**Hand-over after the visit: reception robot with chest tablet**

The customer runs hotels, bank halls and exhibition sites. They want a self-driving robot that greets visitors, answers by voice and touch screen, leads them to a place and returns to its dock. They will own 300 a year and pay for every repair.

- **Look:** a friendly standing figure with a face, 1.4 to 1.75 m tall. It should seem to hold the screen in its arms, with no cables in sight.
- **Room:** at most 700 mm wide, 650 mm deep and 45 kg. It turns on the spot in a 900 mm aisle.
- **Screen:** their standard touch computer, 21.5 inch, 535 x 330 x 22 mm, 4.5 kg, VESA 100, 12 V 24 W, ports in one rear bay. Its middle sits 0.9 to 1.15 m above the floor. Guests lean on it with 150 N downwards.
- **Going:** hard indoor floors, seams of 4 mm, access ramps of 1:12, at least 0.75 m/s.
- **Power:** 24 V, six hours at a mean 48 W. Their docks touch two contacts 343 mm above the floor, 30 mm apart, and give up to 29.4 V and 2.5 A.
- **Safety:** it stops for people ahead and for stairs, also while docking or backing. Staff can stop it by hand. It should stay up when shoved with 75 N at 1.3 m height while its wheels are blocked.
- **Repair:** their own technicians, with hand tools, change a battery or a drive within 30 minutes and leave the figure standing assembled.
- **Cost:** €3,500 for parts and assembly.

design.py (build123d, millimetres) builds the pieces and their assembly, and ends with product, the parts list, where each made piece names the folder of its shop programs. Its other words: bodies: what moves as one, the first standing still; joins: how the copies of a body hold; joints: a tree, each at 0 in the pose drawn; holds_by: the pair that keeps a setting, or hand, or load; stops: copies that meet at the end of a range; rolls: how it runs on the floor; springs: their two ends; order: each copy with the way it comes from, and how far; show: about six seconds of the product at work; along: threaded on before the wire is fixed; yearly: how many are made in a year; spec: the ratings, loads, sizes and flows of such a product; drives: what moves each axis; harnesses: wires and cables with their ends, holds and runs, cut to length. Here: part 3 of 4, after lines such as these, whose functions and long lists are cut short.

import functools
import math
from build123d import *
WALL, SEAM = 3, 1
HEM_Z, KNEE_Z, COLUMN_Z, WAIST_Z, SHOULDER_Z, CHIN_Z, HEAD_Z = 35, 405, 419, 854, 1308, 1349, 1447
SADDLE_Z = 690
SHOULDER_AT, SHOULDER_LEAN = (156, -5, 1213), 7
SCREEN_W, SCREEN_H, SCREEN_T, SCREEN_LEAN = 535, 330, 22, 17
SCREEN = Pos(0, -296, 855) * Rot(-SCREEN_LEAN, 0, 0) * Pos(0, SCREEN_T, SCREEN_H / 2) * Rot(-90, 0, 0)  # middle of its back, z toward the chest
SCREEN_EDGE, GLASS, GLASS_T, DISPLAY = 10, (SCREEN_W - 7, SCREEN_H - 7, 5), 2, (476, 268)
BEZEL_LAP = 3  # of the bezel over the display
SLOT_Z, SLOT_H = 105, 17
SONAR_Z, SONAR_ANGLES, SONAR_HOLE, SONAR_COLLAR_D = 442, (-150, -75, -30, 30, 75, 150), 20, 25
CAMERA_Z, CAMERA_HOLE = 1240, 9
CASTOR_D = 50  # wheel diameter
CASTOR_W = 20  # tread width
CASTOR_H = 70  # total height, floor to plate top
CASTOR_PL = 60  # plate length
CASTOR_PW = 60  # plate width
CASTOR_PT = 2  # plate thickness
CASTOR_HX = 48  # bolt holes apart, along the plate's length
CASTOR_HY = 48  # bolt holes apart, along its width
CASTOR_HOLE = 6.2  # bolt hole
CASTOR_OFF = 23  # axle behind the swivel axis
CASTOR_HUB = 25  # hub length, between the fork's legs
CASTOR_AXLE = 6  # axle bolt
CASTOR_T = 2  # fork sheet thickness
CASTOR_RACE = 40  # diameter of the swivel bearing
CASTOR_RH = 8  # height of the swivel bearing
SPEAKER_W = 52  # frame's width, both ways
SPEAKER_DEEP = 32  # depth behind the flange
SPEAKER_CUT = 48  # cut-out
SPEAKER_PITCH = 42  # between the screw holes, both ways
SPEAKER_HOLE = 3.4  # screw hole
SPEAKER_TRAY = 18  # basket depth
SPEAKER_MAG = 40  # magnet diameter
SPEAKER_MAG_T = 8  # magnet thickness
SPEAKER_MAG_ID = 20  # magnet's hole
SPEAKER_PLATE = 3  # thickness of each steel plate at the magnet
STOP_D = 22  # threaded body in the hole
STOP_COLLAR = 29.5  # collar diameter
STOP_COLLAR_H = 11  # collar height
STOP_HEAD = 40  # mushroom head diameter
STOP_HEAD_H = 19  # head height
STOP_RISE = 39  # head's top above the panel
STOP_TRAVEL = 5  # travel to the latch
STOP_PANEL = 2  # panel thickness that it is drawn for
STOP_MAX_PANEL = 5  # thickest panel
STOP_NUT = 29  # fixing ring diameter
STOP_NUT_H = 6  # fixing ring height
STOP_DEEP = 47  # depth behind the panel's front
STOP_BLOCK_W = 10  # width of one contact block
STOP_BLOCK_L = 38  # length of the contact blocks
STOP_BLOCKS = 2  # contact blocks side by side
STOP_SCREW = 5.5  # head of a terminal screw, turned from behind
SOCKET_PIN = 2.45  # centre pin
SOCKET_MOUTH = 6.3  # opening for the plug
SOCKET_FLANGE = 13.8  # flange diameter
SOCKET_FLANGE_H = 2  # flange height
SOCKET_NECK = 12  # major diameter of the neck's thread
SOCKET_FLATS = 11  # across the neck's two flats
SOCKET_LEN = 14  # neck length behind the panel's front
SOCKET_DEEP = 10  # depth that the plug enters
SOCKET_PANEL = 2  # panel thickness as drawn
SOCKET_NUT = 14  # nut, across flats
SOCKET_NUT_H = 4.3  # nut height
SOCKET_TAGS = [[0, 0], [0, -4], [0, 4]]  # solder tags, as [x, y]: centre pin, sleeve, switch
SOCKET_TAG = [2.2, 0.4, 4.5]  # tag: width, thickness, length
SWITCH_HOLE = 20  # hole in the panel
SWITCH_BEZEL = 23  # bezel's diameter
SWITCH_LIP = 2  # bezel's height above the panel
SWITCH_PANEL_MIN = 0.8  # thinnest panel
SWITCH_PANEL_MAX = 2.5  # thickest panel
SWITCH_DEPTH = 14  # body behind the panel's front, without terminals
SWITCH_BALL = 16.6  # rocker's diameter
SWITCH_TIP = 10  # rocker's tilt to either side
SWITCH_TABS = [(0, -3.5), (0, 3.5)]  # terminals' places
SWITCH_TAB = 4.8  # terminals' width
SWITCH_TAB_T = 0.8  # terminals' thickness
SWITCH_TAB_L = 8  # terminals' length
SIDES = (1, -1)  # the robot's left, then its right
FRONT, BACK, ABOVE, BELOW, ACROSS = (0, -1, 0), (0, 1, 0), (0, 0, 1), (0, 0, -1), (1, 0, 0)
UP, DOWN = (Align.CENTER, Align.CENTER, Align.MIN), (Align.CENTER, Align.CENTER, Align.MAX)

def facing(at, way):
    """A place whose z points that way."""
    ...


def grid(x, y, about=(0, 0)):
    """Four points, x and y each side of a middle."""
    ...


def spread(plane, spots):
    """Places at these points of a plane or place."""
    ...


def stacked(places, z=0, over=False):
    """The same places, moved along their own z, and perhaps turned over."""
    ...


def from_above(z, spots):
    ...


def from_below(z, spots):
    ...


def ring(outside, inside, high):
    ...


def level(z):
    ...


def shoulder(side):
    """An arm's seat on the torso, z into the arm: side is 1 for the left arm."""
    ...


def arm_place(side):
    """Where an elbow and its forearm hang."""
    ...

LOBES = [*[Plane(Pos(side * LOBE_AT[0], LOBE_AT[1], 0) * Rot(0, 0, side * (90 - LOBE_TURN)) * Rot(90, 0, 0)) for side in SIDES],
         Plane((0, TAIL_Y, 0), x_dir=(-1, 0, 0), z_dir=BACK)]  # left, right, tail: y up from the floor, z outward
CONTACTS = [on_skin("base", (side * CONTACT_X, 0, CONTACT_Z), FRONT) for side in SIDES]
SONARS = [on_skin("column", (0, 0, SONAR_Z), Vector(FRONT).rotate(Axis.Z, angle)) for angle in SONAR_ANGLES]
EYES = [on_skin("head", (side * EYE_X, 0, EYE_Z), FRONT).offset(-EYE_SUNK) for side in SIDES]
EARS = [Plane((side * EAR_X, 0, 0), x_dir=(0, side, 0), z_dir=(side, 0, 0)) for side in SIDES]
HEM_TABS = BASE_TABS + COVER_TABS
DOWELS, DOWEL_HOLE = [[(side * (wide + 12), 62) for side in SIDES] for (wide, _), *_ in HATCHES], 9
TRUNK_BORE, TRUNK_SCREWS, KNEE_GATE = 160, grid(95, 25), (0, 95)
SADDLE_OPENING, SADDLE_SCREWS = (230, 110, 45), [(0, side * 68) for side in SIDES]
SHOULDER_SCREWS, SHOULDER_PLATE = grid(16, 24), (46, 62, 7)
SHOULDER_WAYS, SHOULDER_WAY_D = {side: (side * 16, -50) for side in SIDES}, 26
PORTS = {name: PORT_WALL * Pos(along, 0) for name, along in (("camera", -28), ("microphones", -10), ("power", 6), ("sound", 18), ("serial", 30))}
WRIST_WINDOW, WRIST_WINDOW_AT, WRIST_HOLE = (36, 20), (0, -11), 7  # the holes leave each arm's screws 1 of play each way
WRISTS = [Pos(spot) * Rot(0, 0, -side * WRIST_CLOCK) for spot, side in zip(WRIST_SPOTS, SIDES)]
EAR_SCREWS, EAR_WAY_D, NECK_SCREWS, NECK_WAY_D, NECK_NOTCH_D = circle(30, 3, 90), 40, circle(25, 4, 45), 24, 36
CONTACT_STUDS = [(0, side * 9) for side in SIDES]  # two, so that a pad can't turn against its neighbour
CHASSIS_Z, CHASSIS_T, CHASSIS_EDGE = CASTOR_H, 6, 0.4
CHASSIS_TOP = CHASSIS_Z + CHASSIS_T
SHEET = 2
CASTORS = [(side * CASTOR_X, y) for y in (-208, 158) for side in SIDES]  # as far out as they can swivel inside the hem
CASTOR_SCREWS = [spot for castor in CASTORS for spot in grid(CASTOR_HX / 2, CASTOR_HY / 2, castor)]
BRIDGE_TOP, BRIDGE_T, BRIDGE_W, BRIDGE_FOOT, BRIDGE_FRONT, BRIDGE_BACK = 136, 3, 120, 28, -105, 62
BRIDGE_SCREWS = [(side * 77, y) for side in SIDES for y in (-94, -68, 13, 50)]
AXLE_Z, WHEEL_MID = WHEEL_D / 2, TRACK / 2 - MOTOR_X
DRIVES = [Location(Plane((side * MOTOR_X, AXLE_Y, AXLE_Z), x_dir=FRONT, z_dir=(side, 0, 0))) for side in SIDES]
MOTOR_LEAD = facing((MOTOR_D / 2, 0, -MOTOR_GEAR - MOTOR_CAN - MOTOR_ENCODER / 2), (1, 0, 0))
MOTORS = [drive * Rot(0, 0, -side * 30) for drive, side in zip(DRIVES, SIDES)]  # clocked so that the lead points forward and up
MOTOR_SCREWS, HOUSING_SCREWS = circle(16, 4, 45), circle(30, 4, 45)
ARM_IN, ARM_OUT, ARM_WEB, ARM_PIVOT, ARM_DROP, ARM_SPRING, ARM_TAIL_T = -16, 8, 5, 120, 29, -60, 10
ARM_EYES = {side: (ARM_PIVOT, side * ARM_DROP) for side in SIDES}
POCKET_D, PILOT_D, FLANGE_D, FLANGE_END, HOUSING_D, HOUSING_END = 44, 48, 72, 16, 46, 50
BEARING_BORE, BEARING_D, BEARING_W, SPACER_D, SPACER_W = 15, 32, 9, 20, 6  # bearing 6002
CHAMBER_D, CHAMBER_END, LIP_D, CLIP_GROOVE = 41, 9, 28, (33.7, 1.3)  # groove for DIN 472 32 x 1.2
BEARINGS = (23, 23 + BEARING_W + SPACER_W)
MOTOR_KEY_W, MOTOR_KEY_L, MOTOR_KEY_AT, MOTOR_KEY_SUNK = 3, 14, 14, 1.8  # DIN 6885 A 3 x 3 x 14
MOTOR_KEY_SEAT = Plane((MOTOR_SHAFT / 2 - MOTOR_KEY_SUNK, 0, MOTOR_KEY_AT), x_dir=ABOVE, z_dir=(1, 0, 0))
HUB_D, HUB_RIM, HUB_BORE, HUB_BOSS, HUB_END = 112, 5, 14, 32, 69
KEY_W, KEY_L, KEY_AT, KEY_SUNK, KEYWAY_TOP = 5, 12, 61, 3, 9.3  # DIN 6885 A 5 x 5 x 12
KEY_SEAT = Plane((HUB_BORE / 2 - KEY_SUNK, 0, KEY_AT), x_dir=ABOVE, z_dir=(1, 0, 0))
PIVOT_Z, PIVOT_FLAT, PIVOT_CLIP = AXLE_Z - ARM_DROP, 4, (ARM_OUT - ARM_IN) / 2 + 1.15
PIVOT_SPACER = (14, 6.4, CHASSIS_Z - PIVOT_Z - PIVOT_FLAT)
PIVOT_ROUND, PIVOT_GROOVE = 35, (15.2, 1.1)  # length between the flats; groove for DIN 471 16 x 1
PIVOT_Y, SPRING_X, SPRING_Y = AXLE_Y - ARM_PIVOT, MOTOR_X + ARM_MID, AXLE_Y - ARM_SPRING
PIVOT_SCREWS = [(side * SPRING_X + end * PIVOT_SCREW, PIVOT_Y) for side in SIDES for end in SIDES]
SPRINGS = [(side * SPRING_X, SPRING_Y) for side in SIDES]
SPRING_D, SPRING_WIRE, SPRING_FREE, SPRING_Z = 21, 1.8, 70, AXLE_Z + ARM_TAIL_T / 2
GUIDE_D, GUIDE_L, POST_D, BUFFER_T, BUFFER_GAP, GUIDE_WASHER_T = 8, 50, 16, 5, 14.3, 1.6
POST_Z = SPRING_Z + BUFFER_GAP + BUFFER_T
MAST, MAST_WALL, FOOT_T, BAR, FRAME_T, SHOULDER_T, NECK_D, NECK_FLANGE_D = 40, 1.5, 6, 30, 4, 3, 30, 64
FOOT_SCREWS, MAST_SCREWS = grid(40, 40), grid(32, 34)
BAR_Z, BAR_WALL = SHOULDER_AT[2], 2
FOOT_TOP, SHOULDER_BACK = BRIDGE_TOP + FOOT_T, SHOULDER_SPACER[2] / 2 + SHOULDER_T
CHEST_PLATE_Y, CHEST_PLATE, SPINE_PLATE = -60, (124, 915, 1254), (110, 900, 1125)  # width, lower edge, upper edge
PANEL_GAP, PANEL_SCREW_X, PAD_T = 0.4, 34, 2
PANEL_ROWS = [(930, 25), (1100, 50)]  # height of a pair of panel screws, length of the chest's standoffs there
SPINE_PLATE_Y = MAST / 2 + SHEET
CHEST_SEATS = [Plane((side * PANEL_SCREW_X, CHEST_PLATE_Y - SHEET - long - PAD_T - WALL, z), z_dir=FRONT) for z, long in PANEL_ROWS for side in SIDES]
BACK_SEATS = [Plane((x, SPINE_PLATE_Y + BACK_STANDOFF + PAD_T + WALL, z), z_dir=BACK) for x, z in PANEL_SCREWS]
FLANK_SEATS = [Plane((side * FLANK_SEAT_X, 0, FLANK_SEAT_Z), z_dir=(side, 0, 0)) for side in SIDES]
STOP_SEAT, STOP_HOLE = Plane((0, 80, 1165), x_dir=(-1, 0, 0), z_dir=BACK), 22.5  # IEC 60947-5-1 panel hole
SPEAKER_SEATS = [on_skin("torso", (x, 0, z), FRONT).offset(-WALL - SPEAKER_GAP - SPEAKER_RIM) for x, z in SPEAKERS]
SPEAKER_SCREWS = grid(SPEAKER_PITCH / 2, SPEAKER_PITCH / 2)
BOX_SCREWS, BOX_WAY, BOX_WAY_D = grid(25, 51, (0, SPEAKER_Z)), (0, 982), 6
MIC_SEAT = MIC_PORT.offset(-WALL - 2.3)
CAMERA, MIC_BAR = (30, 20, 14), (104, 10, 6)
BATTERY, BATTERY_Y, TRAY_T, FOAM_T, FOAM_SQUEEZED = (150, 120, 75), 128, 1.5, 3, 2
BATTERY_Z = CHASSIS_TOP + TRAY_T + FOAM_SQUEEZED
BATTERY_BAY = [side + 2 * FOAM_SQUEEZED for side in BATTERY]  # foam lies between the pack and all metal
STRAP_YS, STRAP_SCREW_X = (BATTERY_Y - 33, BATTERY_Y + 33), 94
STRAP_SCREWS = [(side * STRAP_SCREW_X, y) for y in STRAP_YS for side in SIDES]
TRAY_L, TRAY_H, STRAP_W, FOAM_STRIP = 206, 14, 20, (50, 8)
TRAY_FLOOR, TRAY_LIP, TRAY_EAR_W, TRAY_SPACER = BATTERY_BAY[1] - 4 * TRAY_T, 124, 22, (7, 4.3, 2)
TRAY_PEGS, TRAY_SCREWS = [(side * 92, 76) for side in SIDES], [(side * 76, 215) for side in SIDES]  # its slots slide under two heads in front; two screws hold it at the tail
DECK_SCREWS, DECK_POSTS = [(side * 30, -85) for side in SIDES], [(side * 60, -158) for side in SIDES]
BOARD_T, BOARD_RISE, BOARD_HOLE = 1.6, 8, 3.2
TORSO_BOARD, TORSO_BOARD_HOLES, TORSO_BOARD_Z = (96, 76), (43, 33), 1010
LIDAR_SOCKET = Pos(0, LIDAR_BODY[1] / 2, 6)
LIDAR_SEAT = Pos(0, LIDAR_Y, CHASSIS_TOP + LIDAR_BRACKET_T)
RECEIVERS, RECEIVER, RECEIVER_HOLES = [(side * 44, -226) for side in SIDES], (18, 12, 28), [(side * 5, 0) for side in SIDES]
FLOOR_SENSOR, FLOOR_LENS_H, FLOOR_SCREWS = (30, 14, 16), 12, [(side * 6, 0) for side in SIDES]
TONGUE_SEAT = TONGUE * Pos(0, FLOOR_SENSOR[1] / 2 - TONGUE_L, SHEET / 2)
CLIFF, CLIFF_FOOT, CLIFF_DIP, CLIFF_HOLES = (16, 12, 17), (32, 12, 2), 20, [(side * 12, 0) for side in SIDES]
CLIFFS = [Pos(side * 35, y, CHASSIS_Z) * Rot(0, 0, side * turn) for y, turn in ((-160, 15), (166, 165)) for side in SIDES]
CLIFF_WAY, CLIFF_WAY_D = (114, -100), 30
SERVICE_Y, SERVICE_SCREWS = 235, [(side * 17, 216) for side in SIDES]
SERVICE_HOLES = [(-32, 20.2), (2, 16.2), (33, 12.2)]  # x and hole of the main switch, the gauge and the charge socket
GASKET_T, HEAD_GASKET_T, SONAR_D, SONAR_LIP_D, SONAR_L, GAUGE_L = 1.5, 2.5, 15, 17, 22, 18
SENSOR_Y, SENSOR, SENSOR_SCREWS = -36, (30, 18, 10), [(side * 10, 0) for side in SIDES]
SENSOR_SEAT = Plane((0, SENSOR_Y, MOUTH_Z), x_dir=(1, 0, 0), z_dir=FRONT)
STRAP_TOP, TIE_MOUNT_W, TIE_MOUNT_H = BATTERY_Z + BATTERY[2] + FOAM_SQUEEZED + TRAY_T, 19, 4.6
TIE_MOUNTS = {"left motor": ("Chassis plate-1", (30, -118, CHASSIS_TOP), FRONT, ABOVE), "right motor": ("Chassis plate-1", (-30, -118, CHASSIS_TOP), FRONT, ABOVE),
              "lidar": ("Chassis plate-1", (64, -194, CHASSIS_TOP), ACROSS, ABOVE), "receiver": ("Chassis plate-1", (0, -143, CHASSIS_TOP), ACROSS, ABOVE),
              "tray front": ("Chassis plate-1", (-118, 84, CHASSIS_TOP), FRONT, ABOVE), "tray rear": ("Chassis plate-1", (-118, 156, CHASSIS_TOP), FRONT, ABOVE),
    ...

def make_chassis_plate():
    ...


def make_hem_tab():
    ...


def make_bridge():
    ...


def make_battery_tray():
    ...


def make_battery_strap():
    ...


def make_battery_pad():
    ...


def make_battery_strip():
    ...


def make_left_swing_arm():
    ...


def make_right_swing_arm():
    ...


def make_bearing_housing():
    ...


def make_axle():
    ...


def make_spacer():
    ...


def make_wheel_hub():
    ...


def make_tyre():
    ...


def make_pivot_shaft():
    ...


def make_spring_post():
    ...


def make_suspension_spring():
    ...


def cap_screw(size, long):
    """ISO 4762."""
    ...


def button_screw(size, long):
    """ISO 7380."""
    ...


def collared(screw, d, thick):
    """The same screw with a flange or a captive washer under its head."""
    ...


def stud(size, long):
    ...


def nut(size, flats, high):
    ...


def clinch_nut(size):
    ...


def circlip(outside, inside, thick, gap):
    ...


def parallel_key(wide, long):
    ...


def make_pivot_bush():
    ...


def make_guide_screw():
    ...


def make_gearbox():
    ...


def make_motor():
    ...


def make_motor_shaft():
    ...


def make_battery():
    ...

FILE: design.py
def make_screen_bezel():
    with BuildPart() as bezel:
        with BuildSketch(level(-SCREEN_T)):
            RectangleRounded(*GLASS)
            Rectangle(*DISPLAY, mode=Mode.SUBTRACT)
        extrude(amount=GLASS_T)
        with Locations((0, 0, GLASS_T - SCREEN_T)):  # a rebate, with room round the display's edge
            Box(*(side + 2 * BEZEL_LAP + 3 for side in DISPLAY), GLASS_T, mode=Mode.SUBTRACT)
    return bezel.part


def make_screen_display():
    with BuildPart() as display:
        with Locations((0, 0, GLASS_T - SCREEN_T)):
            Box(*(side + 2 * BEZEL_LAP for side in DISPLAY), GLASS_T / 2, align=DOWN)
    return display.part


def make_castor_plate():
    with BuildPart() as plate:
        with Locations((0, 0, -CASTOR_PT / 2)):
            Box(CASTOR_PL, CASTOR_PW, CASTOR_PT)
        fillet(plate.edges().filter_by(Axis.Z), 2.5 * CASTOR_PT)
        with GridLocations(CASTOR_HX, CASTOR_HY, 2, 2):
            Hole(CASTOR_HOLE / 2)
        with Locations((0, 0, -CASTOR_PT)):  # upper ball race
            Cone(0.36 * CASTOR_RACE, 0.46 * CASTOR_RACE, 0.45 * CASTOR_RH, rotation=(180, 0, 0), align=(Align.CENTER, Align.CENTER, Align.MIN))
        floor = CASTOR_PT + CASTOR_RH + CASTOR_T
        with Locations((0, 0, -floor / 2 - 0.2)):  # king pin, riveted under the fork
            Cylinder(CASTOR_AXLE / 2 + 1, floor + 0.4 - CASTOR_PT)
        with Locations((0, 0, -floor - 0.2)):
            Cone(0.8 * CASTOR_AXLE + 1, 0.6 * CASTOR_AXLE, 0.3 * CASTOR_AXLE, rotation=(180, 0, 0), align=(Align.CENTER, Align.CENTER, Align.MIN))
        Cylinder(0.8 * CASTOR_AXLE, CASTOR_PT, mode=Mode.SUBTRACT)  # the pin's head lies sunk in the plate
    return plate.part


def make_castor_fork():
    top, axle = -CASTOR_PT - CASTOR_RH, CASTOR_D / 2 - CASTOR_H
    with BuildPart() as fork:
        with BuildSketch(Plane.YZ):  # bent sheet: a crown and two legs
            with Locations((0, top - CASTOR_H)):
                RectangleRounded(CASTOR_HUB + 2 * CASTOR_T, 2 * CASTOR_H, 2.5 * CASTOR_T)
                RectangleRounded(CASTOR_HUB, 2 * CASTOR_H - 2 * CASTOR_T, 1.5 * CASTOR_T, mode=Mode.SUBTRACT)
        extrude(amount=2 * CASTOR_D, both=True)
        with BuildSketch(Plane.XZ):  # outline from the side
            with Locations((-CASTOR_OFF, axle)):
                Circle(1.3 * CASTOR_AXLE)
            with Locations((0, top - CASTOR_RH / 2)):
                Rectangle(CASTOR_RACE, CASTOR_RH)
            make_hull()
        extrude(amount=CASTOR_D, both=True, mode=Mode.INTERSECT)
        with Locations((0, 0, top)):  # lower ball race
            Cone(CASTOR_RACE / 2, 0.46 * CASTOR_RACE, 0.5 * CASTOR_RH, align=(Align.CENTER, Align.CENTER, Align.MIN))
        with Locations((0, 0, top)):
            Cylinder(CASTOR_AXLE / 2 + 1.1, 3 * CASTOR_RH, mode=Mode.SUBTRACT)
        with Locations(Location((-CASTOR_OFF, 0, axle), (90, 0, 0))):
            Cylinder(CASTOR_AXLE / 2, CASTOR_HUB + 2 * CASTOR_T + 1.6 * CASTOR_AXLE)
        for side in (-1, 1):  # bolt head and nut
            with BuildSketch(Plane((-CASTOR_OFF, side * (CASTOR_HUB / 2 + CASTOR_T), axle), (1, 0, 0), (0, side, 0))):
                RegularPolygon(0.8 * CASTOR_AXLE, 6, major_radius=False)
            extrude(amount=0.65 * CASTOR_AXLE)
    return fork.part


def make_castor_wheel():
    with BuildPart() as wheel:
        with Locations(Location((-CASTOR_OFF, 0, CASTOR_D / 2 - CASTOR_H), (90, 0, 0))):
            Cylinder(CASTOR_D / 2, CASTOR_W)
        fillet(wheel.edges().filter_by(GeomType.CIRCLE), 0.16 * CASTOR_W)
        for side in (-1, 1):
            with Locations(Location((-CASTOR_OFF, side * CASTOR_W / 2, CASTOR_D / 2 - CASTOR_H), (90, 0, 0))):
                Cylinder(0.38 * CASTOR_D, 0.06 * CASTOR_W, mode=Mode.SUBTRACT)  # the rim lies in from the tread
                Cylinder(0.33 * CASTOR_D, 0.6 * CASTOR_W, mode=Mode.SUBTRACT)
        with Locations(Location((-CASTOR_OFF, 0, CASTOR_D / 2 - CASTOR_H), (90, 0, 0))):
            Cylinder(0.9 * CASTOR_AXLE + 2, CASTOR_HUB - 0.4)
            Cylinder(CASTOR_AXLE / 2 + 0.1, 2 * CASTOR_HUB, mode=Mode.SUBTRACT)
    return wheel.part


def make_speaker_frame():
    a, b = SPEAKER_CUT / 2 - 1.5, min(SPEAKER_MAG / 2 + 3, SPEAKER_CUT / 2 - 2)
    with BuildPart() as frame:
        with BuildSketch(Plane.XZ):  # 0.8 mm sheet, pressed to a bowl
            with BuildLine():
                Polyline((0, -SPEAKER_TRAY), (b, -SPEAKER_TRAY), (a + 0.9, 0), (a + 0.9, 0.8), (a, 0.8), (b - 0.9, -SPEAKER_TRAY + 0.8), (0, -SPEAKER_TRAY + 0.8), close=True)
            make_face()
        revolve(axis=Axis.Z)
        with PolarLocations((a + b) / 2, 4):
            with Locations((0, 0, -SPEAKER_TRAY * 0.48)):
                Box(12, SPEAKER_CUT * 0.42, SPEAKER_TRAY * 0.5, mode=Mode.SUBTRACT)  # windows behind the cone
        with BuildSketch():
            with BuildSketch(mode=Mode.PRIVATE) as rounds:
                Circle(SPEAKER_W / 2)
                with GridLocations(SPEAKER_PITCH, SPEAKER_PITCH, 2, 2):
                    Circle(SPEAKER_HOLE)
            make_hull(rounds.sketch.edges())
            Circle(a, mode=Mode.SUBTRACT)
            with GridLocations(SPEAKER_PITCH, SPEAKER_PITCH, 2, 2):
                Circle(SPEAKER_HOLE / 2, mode=Mode.SUBTRACT)
        extrude(amount=0.8)
        with Locations((0, 0, -SPEAKER_TRAY), (0, 0, -SPEAKER_TRAY - SPEAKER_PLATE - SPEAKER_MAG_T)):
            Cylinder(SPEAKER_MAG / 2 - 1, SPEAKER_PLATE, align=(Align.CENTER, Align.CENTER, Align.MAX))
        with Locations((0, 0, -SPEAKER_TRAY)):
            Cylinder(SPEAKER_MAG_ID / 2 - 2, SPEAKER_DEEP - SPEAKER_TRAY, align=(Align.CENTER, Align.CENTER, Align.MAX))  # the pole
    return frame.part


def make_speaker_magnet():
    with BuildPart() as magnet:
        with Locations((0, 0, -SPEAKER_TRAY - SPEAKER_PLATE)):
            Cylinder(SPEAKER_MAG / 2, SPEAKER_MAG_T, align=(Align.CENTER, Align.CENTER, Align.MAX))
            Cylinder(SPEAKER_MAG_ID / 2, SPEAKER_MAG_T, align=(Align.CENTER, Align.CENTER, Align.MAX), mode=Mode.SUBTRACT)
        chamfer(magnet.edges().filter_by(GeomType.CIRCLE), 0.5)
    return magnet.part


def make_speaker_cone():
    a, c, low, roll = SPEAKER_CUT / 2 - 1.5, SPEAKER_MAG_ID / 2 - 1.4, -SPEAKER_TRAY + 2.5, 0.08 * SPEAKER_W
    with BuildPart() as cone:
        with BuildSketch(Plane.XZ):  # edge, half-round roll, cone and dust cap: one curve drawn twice, 0.4 mm apart
            with BuildLine():
                for z in (0.8, 1.2):
                    Line((a + 1.5, z), (a - 0.5, z))
                    ThreePointArc((a - 0.5, z), (a - 0.5 - roll / 2, z + 0.35 * roll), (a - 0.5 - roll, z))
                    Line((a - 0.5 - roll, z), (c, low + z))
                    ThreePointArc((c, low + z), (c / 2, low + z + 0.26 * c), (0, low + z + 0.35 * c))
                Line((a + 1.5, 0.8), (a + 1.5, 1.2))
                Line((0, low + 0.35 * c + 0.8), (0, low + 0.35 * c + 1.2))
            make_face()
        revolve(axis=Axis.Z)
        with BuildSketch(Plane.XY.offset(0.8)):  # the card ring that holds the edge down
            Circle(SPEAKER_W / 2 - 0.5)
            Circle(a + 0.5, mode=Mode.SUBTRACT)
            with GridLocations(SPEAKER_PITCH, SPEAKER_PITCH, 2, 2):
                Circle(SPEAKER_HOLE, mode=Mode.SUBTRACT)
        extrude(amount=1.2)
    return cone.part


def make_speaker_terminals():
    inner = SPEAKER_MAG / 2 - 0.9
    long = min(SPEAKER_CUT / 2 - 0.8, SPEAKER_MAG / 2 + 8) - inner  # so that the tags pass the cut-out
    with BuildPart() as terminals:
        with Locations((0, -inner, -SPEAKER_TRAY)):
            Box(10, 2.8, 1, align=(Align.CENTER, Align.MAX, Align.MAX))  # fibre board under the bowl's floor
        with Locations((-3, -inner, -SPEAKER_TRAY - 1), (3, -inner, -SPEAKER_TRAY - 1)):
            Box(2.4, long, 0.5, align=(Align.CENTER, Align.MAX, Align.MAX))
    return terminals.part

def make_stop_body():
    with BuildPart() as body:
        Cylinder(STOP_COLLAR / 2, STOP_COLLAR_H, align=(Align.CENTER, Align.CENTER, Align.MIN))
        fillet(body.edges().group_by(Axis.Z)[-1], 1.2)
        Cylinder(STOP_D / 2, STOP_MAX_PANEL + STOP_NUT_H + 2, rotation=(180, 0, 0), align=(Align.CENTER, Align.CENTER, Align.MIN))
        with Locations((0, 0, STOP_COLLAR_H)):
            Cylinder(0.41 * STOP_D + 0.15, 2 * STOP_TRAVEL + 2, mode=Mode.SUBTRACT)  # the head's stem slides here
    return body.part


def make_stop_head():
    with BuildPart() as head:
        with Locations((0, 0, STOP_RISE - STOP_HEAD_H / 2)):
            Cylinder(STOP_HEAD / 2, STOP_HEAD_H)
        fillet(head.edges().group_by(Axis.Z)[-1], 0.5 * STOP_HEAD_H)
        fillet(head.edges().group_by(Axis.Z)[0], 1.5)
        with Locations((0, 0, STOP_COLLAR_H - 0.8)):
            Cylinder(0.41 * STOP_D, STOP_RISE - STOP_COLLAR_H - 2, align=(Align.CENTER, Align.CENTER, Align.MIN))
        with BuildSketch(Plane.XY.offset(STOP_RISE)):  # arrows that show the way to turn
            for a in (0, 120, 240):
                SlotArc(CenterArc((0, 0), 0.19 * STOP_HEAD, a, 60), 0.035 * STOP_HEAD)
                with Locations(Location((0.19 * STOP_HEAD * math.cos(math.radians(a)), 0.19 * STOP_HEAD * math.sin(math.radians(a)), 0), (0, 0, a + 30))):
                    RegularPolygon(0.07 * STOP_HEAD, 3)
        extrude(amount=-0.7, mode=Mode.SUBTRACT)
    return head.part


def make_stop_nut():
    with BuildPart() as nut:
        with Locations((0, 0, -STOP_PANEL - STOP_NUT_H / 2)):
            Cylinder(STOP_NUT / 2, STOP_NUT_H)
            with PolarLocations(STOP_NUT / 2, 12):
                Cylinder(0.05 * STOP_NUT, STOP_NUT_H, mode=Mode.SUBTRACT)
            Cylinder(STOP_D / 2, STOP_NUT_H, mode=Mode.SUBTRACT)
    return nut.part


def make_stop_contacts():
    top = -STOP_MAX_PANEL - STOP_NUT_H - 2
    with BuildPart() as contacts:
        with Locations((0, 0, top - 3)):
            Box(STOP_COLLAR, STOP_COLLAR, 6)  # coupling on the body's end
        fillet(contacts.edges().filter_by(Axis.Z), 2)
        with Locations((0, 0, (top - 6 - STOP_DEEP) / 2)):
            with GridLocations(STOP_BLOCK_W, 0, STOP_BLOCKS, 1):
                Box(STOP_BLOCK_W - 0.3, STOP_BLOCK_L, STOP_DEEP + top - 6)
        with GridLocations(STOP_BLOCK_W, STOP_BLOCK_L, STOP_BLOCKS, 2):
            with Locations((0, 0, 8 - STOP_DEEP)):
                Box(4.5, 12, 4.5, mode=Mode.SUBTRACT)  # the wire goes in at the block's end
        with GridLocations(STOP_BLOCK_W, STOP_BLOCK_L - 10, STOP_BLOCKS, 2):
            with Locations((0, 0, -STOP_DEEP)):
                Cylinder(STOP_SCREW / 2 + 0.5, 6, mode=Mode.SUBTRACT)
            with Locations((0, 0, 2.2 - STOP_DEEP)):
                Cylinder(STOP_SCREW / 2, 2.4)  # terminal screw, sunk
            with Locations((0, 0, 1 - STOP_DEEP)):
                Box(STOP_SCREW, 1, 1.6, mode=Mode.SUBTRACT)
    return contacts.part


def make_socket_body():
    with BuildPart() as body:
        Cylinder(SOCKET_NECK / 2, SOCKET_LEN, align=(Align.CENTER, Align.CENTER, Align.MAX))
        Box(SOCKET_NECK, SOCKET_FLATS, 2 * SOCKET_LEN, mode=Mode.INTERSECT)  # two flats keep it from turning
        Cylinder(SOCKET_FLANGE / 2, SOCKET_FLANGE_H, align=(Align.CENTER, Align.CENTER, Align.MIN))
        chamfer(body.edges().group_by(Axis.Z)[-1], 0.5)
        with Locations((0, 0, SOCKET_FLANGE_H)):
            Cylinder(SOCKET_MOUTH / 2, SOCKET_DEEP, align=(Align.CENTER, Align.CENTER, Align.MAX), mode=Mode.SUBTRACT)
    return body.part


def make_socket_metal():
    wide, thick, long = SOCKET_TAG
    with BuildPart() as metal:
        with Locations((0, 0, SOCKET_FLANGE_H - SOCKET_DEEP)):
            Cylinder(SOCKET_PIN / 2, SOCKET_DEEP - 1, align=(Align.CENTER, Align.CENTER, Align.MIN))
        fillet(metal.edges().group_by(Axis.Z)[-1], 0.3 * SOCKET_PIN)
        for x, y in SOCKET_TAGS:
            with Locations((x, y, -SOCKET_LEN - long / 2)):
                Box(wide, thick, long)
            with Locations(Location((x, y, -SOCKET_LEN - 0.65 * long), (90, 0, 0))):
                Cylinder(0.28 * wide, 2, mode=Mode.SUBTRACT)  # wire eye
    return metal.part


def make_socket_nut():
    with BuildPart() as nut:
        with BuildSketch(Plane.XY.offset(-SOCKET_PANEL)):
            RegularPolygon(SOCKET_NUT / 2, 6, major_radius=False, rotation=30)
            Circle(SOCKET_NECK / 2 + 0.02, mode=Mode.SUBTRACT)
        extrude(amount=-SOCKET_NUT_H)
    return nut.part


def make_switch_body():
    r, down = SWITCH_HOLE / 2 - 0.15, (Align.CENTER, Align.CENTER, Align.MAX)
    with BuildPart() as body:
        Cylinder(SWITCH_BEZEL / 2, SWITCH_LIP, align=(Align.CENTER, Align.CENTER, Align.MIN))
        fillet(body.edges().group_by(Axis.Z)[-1], SWITCH_LIP / 2)
        Cylinder(r, SWITCH_DEPTH, align=down)
        with BuildSketch(Plane.XZ):
            for s in (-1, 1):
                with BuildLine():
                    Polyline((s * (r - 1), -SWITCH_PANEL_MIN), (s * (r + 0.15), -SWITCH_PANEL_MIN), (s * (r + 0.9), -SWITCH_PANEL_MAX - 0.4),
                        (s * (r - 0.2), -SWITCH_DEPTH + 1), (s * (r - 1), -SWITCH_DEPTH + 1), close=True)
                make_face()
        extrude(amount=2.5, both=True)  # sprung wings: their slope grips the hole's back edge at any panel thickness
        Sphere(SWITCH_BALL / 2 + 0.2, mode=Mode.SUBTRACT)  # the seat that the rocker tips in
        with Locations(*[(x, y, 0.5 - SWITCH_DEPTH) for x, y in SWITCH_TABS]):
            Box(SWITCH_TAB, SWITCH_TAB_T, SWITCH_TAB_L + 0.5, align=down)
        with Locations(*[Location((x, y, 3 - SWITCH_DEPTH - SWITCH_TAB_L), (90, 0, 0)) for x, y in SWITCH_TABS]):
            Cylinder(SWITCH_TAB / 6, 2, mode=Mode.SUBTRACT)
    return body.part


def make_switch_rocker():
    r, up = SWITCH_BALL / 2, SWITCH_LIP - 0.2
    with BuildPart() as rocker:
        with Locations(Location((0, 0, 0), (SWITCH_TIP, 0, 0))):
            Sphere(r)  # a ball cut to a rocker, so that it tips in its seat without a gap
            with Locations((0, 0, -r / 2)):
                Box(2 * r, 2 * r, r, align=(Align.CENTER, Align.CENTER, Align.MAX), mode=Mode.SUBTRACT)
            for side, align in ((1, Align.MIN), (-1, Align.MAX)):
                with Locations(Location((0, 0, up), (side * SWITCH_TIP, 0, 0))):
                    Box(3 * r, 3 * r, 2 * r, align=(Align.CENTER, align, Align.MIN), mode=Mode.SUBTRACT)
            with Locations(Location((0, 0, up), (SWITCH_TIP, 0, 0))):
                with Locations((0, r / 2, 0)):
                    Box(r / 12, r / 3, 0.4, mode=Mode.SUBTRACT)  # I
            with Locations(Location((0, 0, up), (-SWITCH_TIP, 0, 0))):
                with Locations((0, -r / 2, 0)):
                    Torus(r / 6, r / 24, mode=Mode.SUBTRACT)  # O
    return rocker.part


# ================================================================ places
HEAD = Pos(0, 0, HEAD_Z)
EYE_PLACES, EAR_PLACES = [HEAD * eye.location for eye in EYES], [HEAD * ear.location for ear in EARS]
EAR_FIXINGS = [place for ear in EAR_PLACES for place in spread(ear, EAR_SCREWS)]
SHOULDERS = [shoulder(side) for side in SIDES]
SHOULDER_FIXINGS = [place for seat in SHOULDERS for place in spread(seat, SHOULDER_SCREWS)]
CASTOR_PLACES = [place * Rot(0, 0, -90) for place in from_above(CHASSIS_Z, CASTORS)]
HEM_FIXINGS = from_below(HEM_Z, [tab[:2] for tab in HEM_TABS])
DOWEL_FIXINGS = stacked([place for lobe, dowels in zip(LOBES, DOWELS) for place in spread(lobe, dowels)], SEAM / 2, over=True)
STRIP_PLACES = [*[Plane((x, BATTERY_Y + side * BATTERY_BAY[1] / 2, CHASSIS_TOP + TRAY_H - FOAM_STRIP[1] / 2), x_dir=ACROSS, z_dir=(0, -side, 0)) for side in SIDES for x in (33, -33)],
                *[Plane((side * BATTERY_BAY[0] / 2, y, BATTERY_Z + BATTERY[2] / 2), x_dir=ABOVE, z_dir=(-side, 0, 0)) for y in STRAP_YS for side in SIDES]]
PIVOTS = [Plane((side * SPRING_X, PIVOT_Y, PIVOT_Z), x_dir=BELOW, z_dir=(side, 0, 0)) for side in SIDES]
FLANGE_FIXINGS = from_above(COLUMN_Z + WALL, TRUNK_SCREWS) + from_above(SADDLE_Z + SEAM + WALL, SADDLE_SCREWS)
PAD_SEATS = stacked(CONTACTS, GASKET_T - 0.2)
PAD_FIXINGS = [place for spot in CONTACT_STUDS for contact in CONTACTS for place in spread(contact, [spot])]
PAD_STUDS = stacked(PAD_FIXINGS, -WALL - PAD_T, over=True)
SPEAKER_FIXINGS = [place for seat in SPEAKER_SEATS for place in spread(seat, SPEAKER_SCREWS)]
SWITCH_SEAT, GAUGE_SEAT, SOCKET_SEAT = [Location(Plane((x, SERVICE_Y, SLOT_Z), x_dir=(-1, 0, 0), z_dir=BACK)) for x, _ in SERVICE_HOLES]
SPINE_BACK, CHEST_BACK, CHEST_FRONT = Plane.XZ.offset(-SPINE_PLATE_Y), Plane.XZ.offset(-CHEST_PLATE_Y), Plane.XZ.offset(SHEET - CHEST_PLATE_Y)
FLOOR_SEAT = CHEST_BACK.location * TONGUE_SEAT
BOARDS_Z = BRIDGE_TOP + BOARD_RISE
TORSO_BOARD_SEAT = Location(Plane((0, MAST / 2 + BOARD_RISE, TORSO_BOARD_Z), x_dir=(-1, 0, 0), z_dir=BACK))
TORSO_BOARD_FIXINGS = spread(TORSO_BOARD_SEAT, grid(*TORSO_BOARD_HOLES))
PANEL_SEATS = CHEST_SEATS + BACK_SEATS + FLANK_SEATS
STOP = STOP_SEAT.location
TIE_PLACES = {name: Plane(at, x_dir=along, z_dir=up).location for name, (_, at, along, up) in TIE_MOUNTS.items()}


# ================================================================ wiring
def end(copy, by, place, at=(0, 0, 0), out=ABOVE, row=ACROSS, **more):
    """A wire end or plug on a bought unit, given in the unit's own place."""
    origin, out, row = [(place * Pos(*spot)).position for spot in (at, out, row)]
    return {"on": copy, "by": by, "at": list(origin), "out": list(out - place.position), "row": list(row - place.position), **more}


def socket(board, ref, **more):
    return {"board": board, "ref": ref, **more}


def tie(copy, at, along, **more):
    return {"tie": copy, "at": list(at), "along": list(along), **more}


def mount(name, bundle, **more):
    """The tie on a tie mount, round a bundle so thick."""
    seat = Plane(TIE_PLACES[name]).offset(TIE_MOUNT_H + bundle / 2)
    return tie(f"Tie mount-{list(TIE_MOUNTS).index(name) + 1}", seat.origin, seat.x_dir, **more)


def breakout(at, along):
    return {"at": list(at), "along": list(along)}


def pin_to_pin(one, other, size, nets, amps, first=1):
    """Like pins joined; nets are written net:colour, in the order of the pins."""
    return [[net, f"{one}.{pin}", f"{other}.{pin}", f"{size} {colour}", amps] for pin, (net, colour) in enumerate((word.split(":") for word in nets.split()), first)]


def cable(kind, d, one, other, nets, amps):
    return {"kind": kind, "d": d, "from": one, "to": other,
            "cores": [[net, str(pin), str(pin), colour, amps] for pin, (net, colour) in enumerate((word.split(":") for word in nets.split()), 1)]}


def motor_lead(k, hand, refs, lengths, way, split):
    ends = {name: socket(CONTROLLER, ref, keyed=f"marked {hand[0]}") for name, ref in zip(("power", "encoder"), refs)}
    encoder = [[net, f"encoder.{pin}", f"motor.{pin + 2}", f"AWG26 silicone {colour}", 0.02]
               for pin, (net, colour) in enumerate((("+3V3", "blue"), ("GND", "green"), (f"{hand[0]}_A", "yellow"), (f"{hand[0]}_B", "white")), 1)]
    return {"name": f"{hand} motor lead", "after": f"@drive {k}", "ends": {"motor": end(f"Motor-{k}", "lead", MOTORS[k - 1] * MOTOR_LEAD), **ends},
            "holds": {"tie": mount(f"{hand.lower()} motor", 5), "split": breakout(split, ABOVE)},
            "runs": [{"via": ["motor", 85, "tie", lengths[0], way, "split"], "cover": "braid"}, ["split", lengths[1], "power"], ["split", lengths[2], "encoder"]],
            "wires": pin_to_pin("power", "motor", "AWG20 silicone", f"{hand[0]}_M2:black {hand[0]}_M1:red", 2.8) + encoder}


POWER, CONTROLLER, TORSO = "Power board-1", "Controller board-1", "Torso board-1"
PAD_PLUG = (0, -52, 378)  # parts the base shell from the mast, in reach of the knee's opening
PACK_PLUG = (-95, 165, 118)  # parts the pack from the robot, in reach of the tail hatch
MAST_TIES = range(210, 820, 120)
SONAR_NETS = "SONAR_5V:red SDA:blue SCL:yellow GND:black"
SONAR_LOOPS = [Vector(0, -70, SONAR_Z + 55).rotate(Axis.Z, (a + b) / 2) for a, b in zip(SONAR_ANGLES, SONAR_ANGLES[1:])]  # slack to draw each plug out of its sleeve
LIGHTS = {f"{part.lower()} {k}": f"{part} board-{k}" for part in ("Eye", "Ear") for k in (1, 2)}
# Down the left arm: through the shoulder, the upper arm, both sleeves and the forearm
ARM_WAY = [list(spot) for spot in (shoulder(1).from_local_coords(SHOULDER_WAYS[1]),
    *[(arm_place(1) * Pos(-x, y, z)).position for x, y, z in ((18, 30, 130), (19, 0, 0), (20, -18, -48), (18, -68, -50), (12, -118, -20))])]
WRIST_SPLITS = [breakout((SCREEN * WRISTS[0] * Pos(WRIST_WINDOW_AT) * Pos(side * 7, 0, 32)).position, -Plane(SCREEN).z_dir) for side in SIDES]

# Rails
#   BAT    battery, 24 V, 7 A (11.3 A for seconds): 10 A fuse on the power board, main switch in the tail. Socket and pads charge it through diodes and a 4 A fuse.
#   VM     24 V, 5.6 A (9.8 A for seconds), through the 16 A relays K1 and K2 in series, whose coils run through the stop button. K2 closes first, and K1
#          when VM has charged through 100 ohms. Dropped, K2 lays VM on the brake resistor, which the motors feed through the bridges' diodes with no power on.
#          The stop button, or a charger in the tail socket, also clears the controller's run latch and puts the bridges to sleep until staff reset it on the screen.
#   AUX    24 V, 0.5 A fuse: stop loop, charge gauge, and the controller's own 5 V (0.8 A; sonars and floor sensor behind a 0.35 A fuse) and 3.3 V (0.1 A).
#   +12V   converter on the power board, 3 A: screen computer 2 A, which feeds camera and microphones by USB.
#   +5V    converter on the power board, 3 A: amplifier 0.6 A; behind a 0.75 A fuse, lights 0.35 A and presence sensor 0.08 A.
# Users
#   wheel motors, 2.8 A each, 4.9 A peak   bridges U1 and U2; their current tells of a collision        Left and Right motor lead
#   wheel encoders                         timer inputs of the controller                               Left and Right motor lead
#   lidar; dock receivers                  serial port; two inputs of the controller                    Lidar lead; Receiver leads
#   four cliff sensors                     four inputs of the controller                                Cliff loom
#   dock and charger voltage; relays       two inputs and two outputs of the controller                 Relay lead
#   six sonars; floor sensor               I2C bus of the controller, one address each                  Mast loom
#   stop button, two break contacts        coils of K1 and K2; input STOP of the controller             Stop loom, Mast loom
#   screen computer                        serial port of the controller, amplifier's input             Left arm loom, Mast loom
#   camera; microphones                    USB ports of the screen computer                             USB leads
#   speakers                               amplifier of the torso board                                 Speaker loom
#   eyes and ears; presence sensor         switch Q1 of the torso board; input of the controller        Head loom, Mast loom
HARNESSES = [
    motor_lead(1, "Left", ("J3", "J10"), (118, 50, 45), [42, -168, 106], (44, -182, 152)),
    motor_lead(2, "Right", ("J2", "J9"), (133, 48, 50), [-6, -146, 108], (36, -182, 152)),
    {"name": "Lidar lead", "after": "Board screw-8",
     "ends": {"lidar": end("Lidar-1", "JST GH 4", LIDAR_SEAT * LIDAR_SOCKET, out=BACK), "board": socket(CONTROLLER, "J5")},
     "holds": {"tie": mount("lidar", 3)},
     "runs": [{"via": ["lidar", 88, [16, -180, 82], "tie", 140, [86, -184, 135], [83, -172, 168], "board"], "cover": "twisted"}],
     "wires": pin_to_pin("board", "lidar", "AWG26", "+5V:red GND:black LIDAR_TX:green LIDAR_RX:yellow", 0.5)},
    {"name": "Receiver leads", "after": "Board screw-8",
     "ends": {"board": socket(CONTROLLER, "J6", keyed="by its length"),
              **{hand: end(f"Dock receiver-{k}", "lead", Pos(*RECEIVERS[k - 1], CHASSIS_TOP), (0, RECEIVER[1] / 2, 18), BACK) for k, hand in ((1, "left"), (2, "right"))}},
     "holds": {"tie": mount("receiver", 2.4), "split": breakout((94, -180, 118), ABOVE)},
     "runs": [{"via": via, "cover": "twisted"} for via in (["right", 115, [-46, -170, 82], "tie", 135, [76, -146, 86], "split"], ["left", 80, [70, -204, 94], "split"])]
     + [["split", 85, [94, -180, 140], [96, -170, 168], "board"]],
     "wires": [[net, f"board.{pin}", f"{hand}.{k}", f"AWG26 {colour}", 0.01] for hand, pins, signal in (("left", (1, 2, 3), "DOCK_L"), ("right", (6, 5, 4), "DOCK_R"))
               for k, (net, pin, colour) in enumerate(zip(("GND", "+3V3", signal), pins, ("black", "orange", "white")), 1)]},
    {"name": "Cliff loom", "after": "Board screw-8",
     "ends": {"board": socket(CONTROLLER, "J12"), **{f"cliff {k}": end(f"Cliff sensor-{k}", "lead", place, (0, CLIFF[1] / 2, -7), BACK) for k, place in enumerate(CLIFFS, 1)}},
     "holds": {f"floor {k}": mount(f"floor {k}", 3.4) for k in range(1, 5)} | {"deck": mount("deck", 3.8)},
     "runs": [*[{"via": via, "cover": "twisted"} for via in (["cliff 1", 58, "floor 4"], ["cliff 2", 110, "floor 4"], ["cliff 3", 56, "floor 1"], ["cliff 4", 56, "floor 1"])],
              {"via": ["floor 1", 91, "floor 2", 91, "floor 3", 92, "floor 4", 135, [*CLIFF_WAY, CHASSIS_Z], [96, -122, 116], "deck", 95, [142, -131, 150], [130, -134, 174], "board"], "cover": "braid"}],
     "wires": [[net, f"board.{3 * k - 3 + pin}", f"cliff {k}.{pin}", f"AWG28 {colour}", 0.01] for k in range(1, 5)
               for pin, (net, colour) in enumerate((("GND", "black"), ("+3V3", "orange"), (f"CLIFF{k}", "white")), 1)]},
    {"name": "Relay lead", "after": "Board screw-8", "ends": {"power": socket(POWER, "J8"), "controller": socket(CONTROLLER, "J11")},
     "runs": [["power", 75, [-8, -142, 180], "controller"]],
     "wires": pin_to_pin("power", "controller", "AWG26", "RUN:green MAIN:yellow LOOP:grey DOCKED:white PLUGGED:brown", 0.01)},
    {"name": "Drive supply", "after": "Board screw-8", "ends": {"power": socket(POWER, "J5"), "controller": socket(CONTROLLER, "J1")},
     "runs": [["power", 80, [0, -100, 190], "controller"]],
     "wires": [*pin_to_pin("power", "controller", "AWG18 silicone", "VM:red GND:black", 5.6), ["AUX", "power.3", "controller.3", "AWG22 silicone violet", 0.2]]},
    {"name": "Pack lead", "after": "@tray",
     "ends": {"pack": end("Battery-1", "lead", Pos(0, BATTERY_Y, BATTERY_Z), (-60, BATTERY[1] / 2, 45), BACK),
              "plug": {"by": "XT60", "at": list(PACK_PLUG), "out": list(BACK), "row": list(ABOVE), "mates": "Battery lead.plug", "after": "Mast screw-4"}},
     "runs": [["pack", 85, [-78, 212, 122], "plug"]], "wires": pin_to_pin("plug", "pack", "AWG16 silicone", "GND:black BAT:red", 7)},
    {"name": "Battery lead", "after": "Mast screw-4",
     "ends": {"plug": {"by": "XT60", "at": list(PACK_PLUG), "out": list(FRONT), "row": list(ABOVE), "mates": "Pack lead.plug"}, "board": socket(POWER, "J1", keyed="pins on the board")},
     "holds": {"floor": mount("pack", 6), "tie": mount("battery", 6)},
     "runs": [{"via": ["plug", 98, "floor", 150, [-100, 72, 146], "tie", 150, [-102, -55, 185], "board"], "cover": "braid"}],
     "wires": pin_to_pin("board", "plug", "AWG16 silicone", "GND:black BAT:red", 7)},
    {"name": "Service loom", "after": "Mast screw-4",
     "ends": {"switch": end("Main switch-1", "spade 4.8", SWITCH_SEAT, (0, 0, -SWITCH_DEPTH - 2), BELOW, BACK, pitch=7),
              "gauge": end("Charge gauge-1", "lead", GAUGE_SEAT, (0, 0, -GAUGE_L), BELOW),
              "socket": end("Socket contacts-1", "solder", SOCKET_SEAT, (0, -2, -SOCKET_LEN - SOCKET_TAG[2]), BELOW, FRONT, pitch=4),
              "main": socket(POWER, "J2", keyed="sockets on the board"), "charge": socket(POWER, "J3"), "level": socket(POWER, "J7")},
     "holds": {"rear": mount("tray rear", 6), "front": mount("tray front", 6), "wing": mount("wing", 6), "foot": mount("foot", 6)},
     "runs": [["switch", 135, [-80, 200, 95], "rear"], ["gauge", 170, [-80, 200, 92], "rear"], ["socket", 200, [-80, 200, 89], "rear"],
              {"via": ["rear", 73, "front", 145, [-84, 62, 148], "wing", 58, "foot"], "cover": "braid"},
              ["foot", 110, [-56, -62, 178], "main"], ["foot", 145, [-66, -80, 188], "level"], ["foot", 150, [-90, -70, 180], "charge"]],
     "wires": [*pin_to_pin("main", "switch", "AWG16 silicone", "FUSED:red +24V:brown", 7), *pin_to_pin("charge", "socket", "AWG22", "PLUG:red GND:black", 2.5),
               *pin_to_pin("level", "gauge", "AWG26", "AUX:violet GND:black", 0.01)]},
    {"name": "Mast loom", "after": "Mast screw-4",
     "ends": {"power": socket(POWER, "J6"), "charge": socket(POWER, "J4"), "link": socket(CONTROLLER, "J7", keyed="by its length"), "bus": socket(CONTROLLER, "J4"),
              "torso power": socket(TORSO, "J1", after="Board screw-12"), "torso link": socket(TORSO, "J2", after="Board screw-12"),
              "pads": {"by": "JST SM 2", "at": list(PAD_PLUG), "out": list(ACROSS), "row": list(ABOVE), "mates": "Pad lead.plug", "after": "Hem screw-6"},
              "floor": end("Floor sensor-1", "JST PH 4", FLOOR_SEAT, (FLOOR_SENSOR[0] / 2, 0, FLOOR_SENSOR[2] / 2), ACROSS, BACK, keyed="by its length", after="Short standoff-2"),
              **{f"sonar {k}": end(f"Sonar-{k}", "JST PH 4", place, (0, 0, -SONAR_L), BELOW, keyed="by its place in the chain") for k, place in enumerate(stacked(SONARS), 1)}},
     "holds": {**{f"mast {k}": tie("Mast tube-1", (MAST / 2 + 4, 0, z), ABOVE) for k, z in enumerate(MAST_TIES, 1)}, "spine": mount("trunk", 6, after="Board screw-12"),
               "standoff": tie("Long standoff-1", (PANEL_SCREW_X + 4.6, -20, PANEL_ROWS[0][0]), FRONT, after="Short standoff-2")},
     "runs": [["power", 165, [-10, -80, 178], [24, -32, 180], "mast 1"], ["charge", 230, [-60, -100, 196], [10, -50, 186], "mast 1"],
         ["link", 125, [60, -50, 172], "mast 1"], ["bus", 140, [70, -40, 176], "mast 1"],
              {"via": [*[step for k in range(1, 6) for step in (f"mast {k}", MAST_TIES.step + 1)], "mast 6", 150, [14, 50, 860], "spine"], "cover": "braid"},
              ["spine", 75, [-14, 52, 968], "torso power"], ["spine", 75, [14, 50, 968], "torso link"], ["mast 2", 115, [48, -30, 372], "pads"],
              {"via": ["spine", 135, [30, 34, 954], [62, 20, 942], "standoff", 95, [42, -60, 905], "floor"], "cover": "twisted"},
              ["mast 3", 150, [34, 30, 500], "sonar 6"], *[[f"sonar {k + 1}", 190, list(loop), f"sonar {k}"] for k, loop in enumerate(SONAR_LOOPS, 1)]],
     "wires": [*pin_to_pin("power", "torso power", "AWG22", "+12V:yellow GND:black", 2), *pin_to_pin("power", "torso power", "AWG22", "+5V:red GND:black", 1, 3),
               ["AUX", "power.5", "torso power.5", "AWG26 violet", 0.02], ["COIL", "power.6", "torso power.6", "AWG26 grey", 0.02],
               *pin_to_pin("link", "torso link", "AWG26", "GND:black HOST_RX:green HOST_TX:white PRESENCE:brown LIGHT:blue STOP:orange", 0.01),
               *pin_to_pin("charge", "pads", "AWG22", "DOCK:red GND:black", 2.5), *pin_to_pin("bus", "sonar 6", "AWG28", SONAR_NETS, 0.09),
               *pin_to_pin("bus", "floor", "AWG28", SONAR_NETS, 0.08),
               *[wire for k in range(1, 6) for wire in pin_to_pin(f"sonar {k + 1}", f"sonar {k}", "AWG28", SONAR_NETS, 0.08)]]},
    {"name": "Pad lead", "after": "Pad nut-2",
     "ends": {"plug": {"by": "JST SM 2", "at": list(PAD_PLUG), "out": [-1, 0, 0], "row": list(ABOVE), "mates": "Mast loom.pads", "after": "Hem screw-6"},
              **{name: end(f"Pad stud-{k}", "ring M4", PAD_STUDS[k - 1], (0, 0, 3.2), FRONT, ABOVE) for k, name in ((1, "plus"), (2, "minus"))}},
     "holds": {"split": breakout((-40, -72, 372), BACK)}, "runs": [["plus", 80, "split"], ["minus", 60, "split"], ["split", 40, "plug"]],
     "wires": [["DOCK", "plug.1", "plus.1", "AWG22 red", 2.5], ["GND", "plug.2", "minus.1", "AWG22 black", 2.5]]},
    {"name": "Left arm loom", "after": "Board screw-12",
     "ends": {"supply": socket(TORSO, "J4"), "link": socket(TORSO, "J5"), "line": socket(TORSO, "J6"),
              **{port: end("Screen computer-1", by, SCREEN * PORTS[port]) for port, by in (("power", "barrel"), ("sound", "jack"), ("serial", "JST PH 3"))}},
     "holds": {"join": breakout((72, 48, 1070), (0, -1, 2)), "bar": tie("Shoulder bar-1", (80, SHOULDER_AT[1], BAR_Z - BAR / 2 - 3.5), ACROSS), "wrist": WRIST_SPLITS[1]},
     "runs": [["supply", 70, "join"], ["link", 100, "join"], ["line", 80, "join"], {"via": ["join", 160, [56, 5, 1160], "bar", 545, *ARM_WAY, "wrist"], "cover": "braid"},
              ["wrist", 72, "power"], ["wrist", 78, "sound"], ["wrist", 108, "serial"]],
     "wires": pin_to_pin("link", "serial", "AWG26", "HOST_RX:green HOST_TX:white GND:black", 0.01),
     "cables": [cable("2x0.5 cable", 3.5, "supply", "power", "+12V:red GND:black", 2),
         cable("3x0.08 screened cable", 2.4, "line", "sound", "LINE_L:white LINE_R:red GND:black", 0.01)]},
    {"name": "USB leads", "after": "Short standoff-2",
     "ends": {"lens": end("Camera-1", "lead", CHEST_FRONT.location, (CAMERA[0] / 2, CAMERA_Z, 5), ACROSS, BACK),
              "array": end("Microphone array-1", "JST SH 4", MIC_SEAT.location, (MIC_BAR[0] / 2, 0, -MIC_BAR[2] / 2), ACROSS, BACK),
              **{port: end("Screen computer-1", "USB-A", SCREEN * PORTS[port], keyed="either port serves") for port in ("camera", "microphones")}},
     "holds": {"bar": tie("Shoulder bar-1", (110, SHOULDER_AT[1] - BAR / 2 - 3, BAR_Z), ACROSS), "wrist": WRIST_SPLITS[0]},
     "runs": [["lens", 125, [66, -64, 1236], "bar"], ["array", 130, "bar"], ["bar", 550, [128, -22, 1184], *ARM_WAY, "wrist"], ["wrist", 84, "camera"],
         ["wrist", 78, "microphones"]],
     "cables": [{"kind": "USB cable", "d": 3, "from": one, "to": other, "amps": 0.2} for one, other in (("lens", "camera"), ("array", "microphones"))]},
    {"name": "Speaker loom", "after": "Speaker screw-12",
     "ends": {"board": socket(TORSO, "J7", after="Short standoff-2"),
              **{hand: end(f"Speaker terminals-{k}", "solder", SPEAKER_SEATS[k - 1].location, (0, -23, -SPEAKER_TRAY - 1.2), FRONT, pitch=6) for k,
                  hand in ((1, "left"), (2, "right"))}},
     "holds": {"seal": {"by": "glue", "on": "Chest plate-1", "at": [BOX_WAY[0], CHEST_PLATE_Y - SHEET / 2, BOX_WAY[1]], "along": list(BACK)}, "tie": mount("speakers", 3)},
     "runs": [{"via": via, "cover": "twisted"} for via in (["left", 100, "seal"], ["right", 100, "seal"], ["seal", 70, "tie"],
                                                         ["tie", 170, [-72, 10, 980], [-58, 54, 1006], "board"])],
     "wires": [[net, f"board.{pin}", tag, f"AWG26 {colour}", 0.4] for net, pin, tag, colour in (
         ("R_MINUS", 1, "right.2", "black"), ("R_PLUS", 2, "right.1", "red"), ("L_PLUS", 4, "left.1", "white"), ("L_MINUS", 5, "left.2", "grey"))]},
    {"name": "Stop loom", "after": "Stop contacts-1",
     "ends": {"board": socket(TORSO, "J3", after="@back"),
              **{name: end("Stop contacts-1", "ferrule", STOP, (0, side * STOP_BLOCK_L / 2, 8 - STOP_DEEP), (0, side, 0), pitch=STOP_BLOCK_W) for side,
                  name in zip(SIDES, ("top", "bottom"))}},
     "holds": {"split": breakout((-10, 46, 1112), ABOVE)},
     "runs": [["top", 130, [-14, 42, 1204], [-27, 44, 1170], "split"], ["bottom", 35, "split"], {"via": ["split", 120, [-2, 54, 1070], "board"], "cover": "braid"}],
     "wires": [[net, f"board.{pin}", clamp, f"AWG22 silicone {colour}", 0.02] for pin, (net, clamp, colour) in enumerate((
         ("AUX", "top.1", "violet"), ("COIL", "bottom.1", "grey"), ("STOP", "top.2", "orange"), ("GND", "bottom.2", "black")), 1)]},
    {"name": "Head loom", "after": "Board screw-12",
     "ends": {"board": socket(TORSO, "J8"), **{name: socket(board, "J1", keyed="all four are alike") for name, board in LIGHTS.items()},
              "sensor": end("Presence sensor-1", "JST PH 3", HEAD * SENSOR_SEAT.location, (0, SENSOR[1] / 2, SENSOR[2] / 2), BACK, after="Head screw-4"),
              **{name: {"by": "splice", "at": [0, 0, z], "along": list(ABOVE)} for name, z in (("plus", 1385), ("return", 1420))}},
     "holds": {"tie": mount("head", 3)},
     "runs": [{"via": ["board", 90, [16, 50, 1062], "tie", 295, [12, 28, 1215], [0, 14, 1252], [0, 0, 1280], "plus"], "cover": "braid"}, ["plus", 37, "return"],
         ["plus", 75, [0, -26, 1416], "sensor"],
              *[["return", 160 if "eye" in name else 180, name] for name in LIGHTS]],
     "wires": [["HEAD_5V", "board.1", "plus.1", "AWG26 red", 0.45], ["LAMPS", "board.2", "return.1", "AWG26 blue", 0.35], ["HEAD_5V", "plus.1", "sensor.1", "AWG26 red", 0.08],
               ["GND", "board.3", "sensor.2", "AWG26 black", 0.08], ["PRESENCE", "board.4", "sensor.3", "AWG26 brown", 0.01],
               *[wire for name in LIGHTS for wire in (["HEAD_5V>+5V", "plus.1", f"{name}.1", "AWG26 red", 0.12], ["LAMPS", "return.1", f"{name}.2", "AWG26 blue", 0.12])]]},
]

if __name__ == "__main__":
    rubber_washer = ring(12, 5, PAD_T + 0.4)
    assembly = Compound(children=[
        # Chassis
        Pos(0, 0, CHASSIS_Z) * make_chassis_plate(),  # Chassis plate-1
        *[Pos(x, y, 0) * Rot(0, 0, turn) * make_hem_tab() for x, y, turn in HEM_TABS],  # Hem tab
        *[place * make_castor_plate() for place in CASTOR_PLACES],  # Castor plate
        *[place * make_castor_fork() for place in CASTOR_PLACES],  # Castor fork
        *[place * make_castor_wheel() for place in CASTOR_PLACES],  # Castor wheel
        *[place * button_screw(6, 8) for place in from_below(CHASSIS_Z - 2, CASTOR_SCREWS)],  # Castor screw
        make_bridge(),  # Bridge-1
        *[place * button_screw(6, 10) for place in from_above(CHASSIS_TOP + BRIDGE_T, BRIDGE_SCREWS)],  # Bridge screw
        *[place * clinch_nut(6) for place in from_below(BRIDGE_TOP - BRIDGE_T, FOOT_SCREWS)],  # Mast nut
        *[place * clinch_nut(4) for place in from_below(BRIDGE_TOP - BRIDGE_T, DECK_SCREWS)],  # Deck nut
        # Drive units
        DRIVES[0] * make_left_swing_arm(),  # Left swing arm-1
        DRIVES[1] * make_right_swing_arm(),  # Right swing arm-1
        *[drive * facing((*ARM_EYES[side], z), way) * make_pivot_bush() for drive, side in zip(DRIVES, SIDES) for z, way in ((ARM_OUT, ABOVE), (ARM_IN, BELOW))],  # Pivot bush
        *[place * make_pivot_shaft() for place in stacked(PIVOTS)],  # Pivot shaft
        *[place * Pos(0, 0, z) * circlip(20, PIVOT_GROOVE[0], 1, 3.3) for place in stacked(PIVOTS) for z in (PIVOT_CLIP, -PIVOT_CLIP - 1)],  # Pivot circlip
        *[place * ring(*PIVOT_SPACER) for place in from_below(CHASSIS_Z, PIVOT_SCREWS)],  # Pivot spacer

        *[place * cap_screw(6, 30) for place in from_below(PIVOT_Z - PIVOT_FLAT, PIVOT_SCREWS)],  # Pivot screw
        *[drive * make_gearbox() for drive in DRIVES],  # Gearbox
        *[place * make_motor() for place in MOTORS],  # Motor
        *[drive * make_motor_shaft() for drive in DRIVES],  # Motor shaft
        *[drive * place * button_screw(4, 12) for drive in DRIVES for place in from_above(ARM_WEB, MOTOR_SCREWS)],  # Motor screw
        *[drive * make_bearing_housing() for drive in DRIVES],  # Bearing housing
        *[drive * place * cap_screw(5, 16) for drive in DRIVES for place in from_above(FLANGE_END, HOUSING_SCREWS)],  # Housing screw
        *[drive * Pos(0, 0, z) * ring(BEARING_D, 21, BEARING_W) for drive in DRIVES for z in BEARINGS],  # Bearing outer ring
        *[drive * Pos(0, 0, z) * ring(20.4, BEARING_BORE, BEARING_W) for drive in DRIVES for z in BEARINGS],  # Bearing inner ring
        *[place * circlip(CLIP_GROOVE[0], 27.3, 1.2, 6.6) for place in stacked(DRIVES, BEARINGS[0] - 1.25)],  # Bearing circlip
        *[drive * make_axle() for drive in DRIVES],  # Axle
        *[drive * MOTOR_KEY_SEAT.location * parallel_key(MOTOR_KEY_W, MOTOR_KEY_L) for drive in DRIVES],  # Motor key
        *[drive * Pos(0, 0, z + BEARING_W) * make_spacer() for drive in DRIVES for z in BEARINGS],  # Spacer
        *[drive * KEY_SEAT.location * parallel_key(KEY_W, KEY_L) for drive in DRIVES],  # Key
        *[drive * make_wheel_hub() for drive in DRIVES],  # Wheel hub
        *[place * make_tyre() for place in stacked(DRIVES, WHEEL_MID)],  # Tyre
        *[place * ring(18, 5.5, 2) for place in stacked(DRIVES, HUB_END)],  # Wheel washer
        *[place * ring(9, 5.4, 1.8) for place in stacked(DRIVES, HUB_END + 2)],  # Lock washer
        *[place * cap_screw(5, 12) for place in stacked(DRIVES, HUB_END + 3.8)],  # Wheel screw
        *[place * make_suspension_spring() for place in from_above(SPRING_Z, SPRINGS)],  # Suspension spring
        *[place * make_spring_post() for place in from_above(POST_Z, SPRINGS)],  # Spring post
        *[place * cap_screw(6, 16) for place in from_above(FOOT_TOP, SPRINGS)],  # Post screw
        *[place * make_guide_screw() for place in from_below(POST_Z, SPRINGS)],  # Guide screw
        *[place * ring(POST_D, GUIDE_D + 0.4, GUIDE_WASHER_T) for place in from_above(POST_Z - GUIDE_L, SPRINGS)],  # Guide washer
        *[place * ring(POST_D, GUIDE_D + 0.4, BUFFER_T) for place in from_below(POST_Z, SPRINGS) + from_above(POST_Z - GUIDE_L + GUIDE_WASHER_T, SPRINGS)],  # Buffer
        # Electrics in the base
        Pos(0, 0, CHASSIS_TOP) * make_battery_tray(),  # Battery tray-1
        *[Pos(0, y, z) * make_battery_pad() for z in (CHASSIS_TOP + TRAY_T, STRAP_TOP - TRAY_T - FOAM_T) for y in STRAP_YS],  # Battery pad
        *[place * make_battery_strip() for place in stacked(STRIP_PLACES)],  # Battery strip
        Pos(0, BATTERY_Y, BATTERY_Z) * make_battery(),  # Battery-1
        *[Pos(0, y, CHASSIS_TOP + TRAY_T) * make_battery_strap() for y in STRAP_YS],  # Battery strap
        *[place * stud(4, 10) for place in from_above(CHASSIS_TOP, STRAP_SCREWS)],  # Strap stud
        *[place * nut(4, 7, 3.2) for place in from_above(CHASSIS_TOP + 2 * TRAY_T, STRAP_SCREWS)],  # Strap nut
        *[place * ring(*TRAY_SPACER) for place in from_above(CHASSIS_TOP, TRAY_PEGS)],  # Tray spacer
        *[place * collared(button_screw(4, 8.8), 9.4, 0.8) for place in from_above(CHASSIS_TOP + TRAY_SPACER[2], TRAY_PEGS) + from_above(CHASSIS_TOP + TRAY_T, TRAY_SCREWS)],  # Tray screw
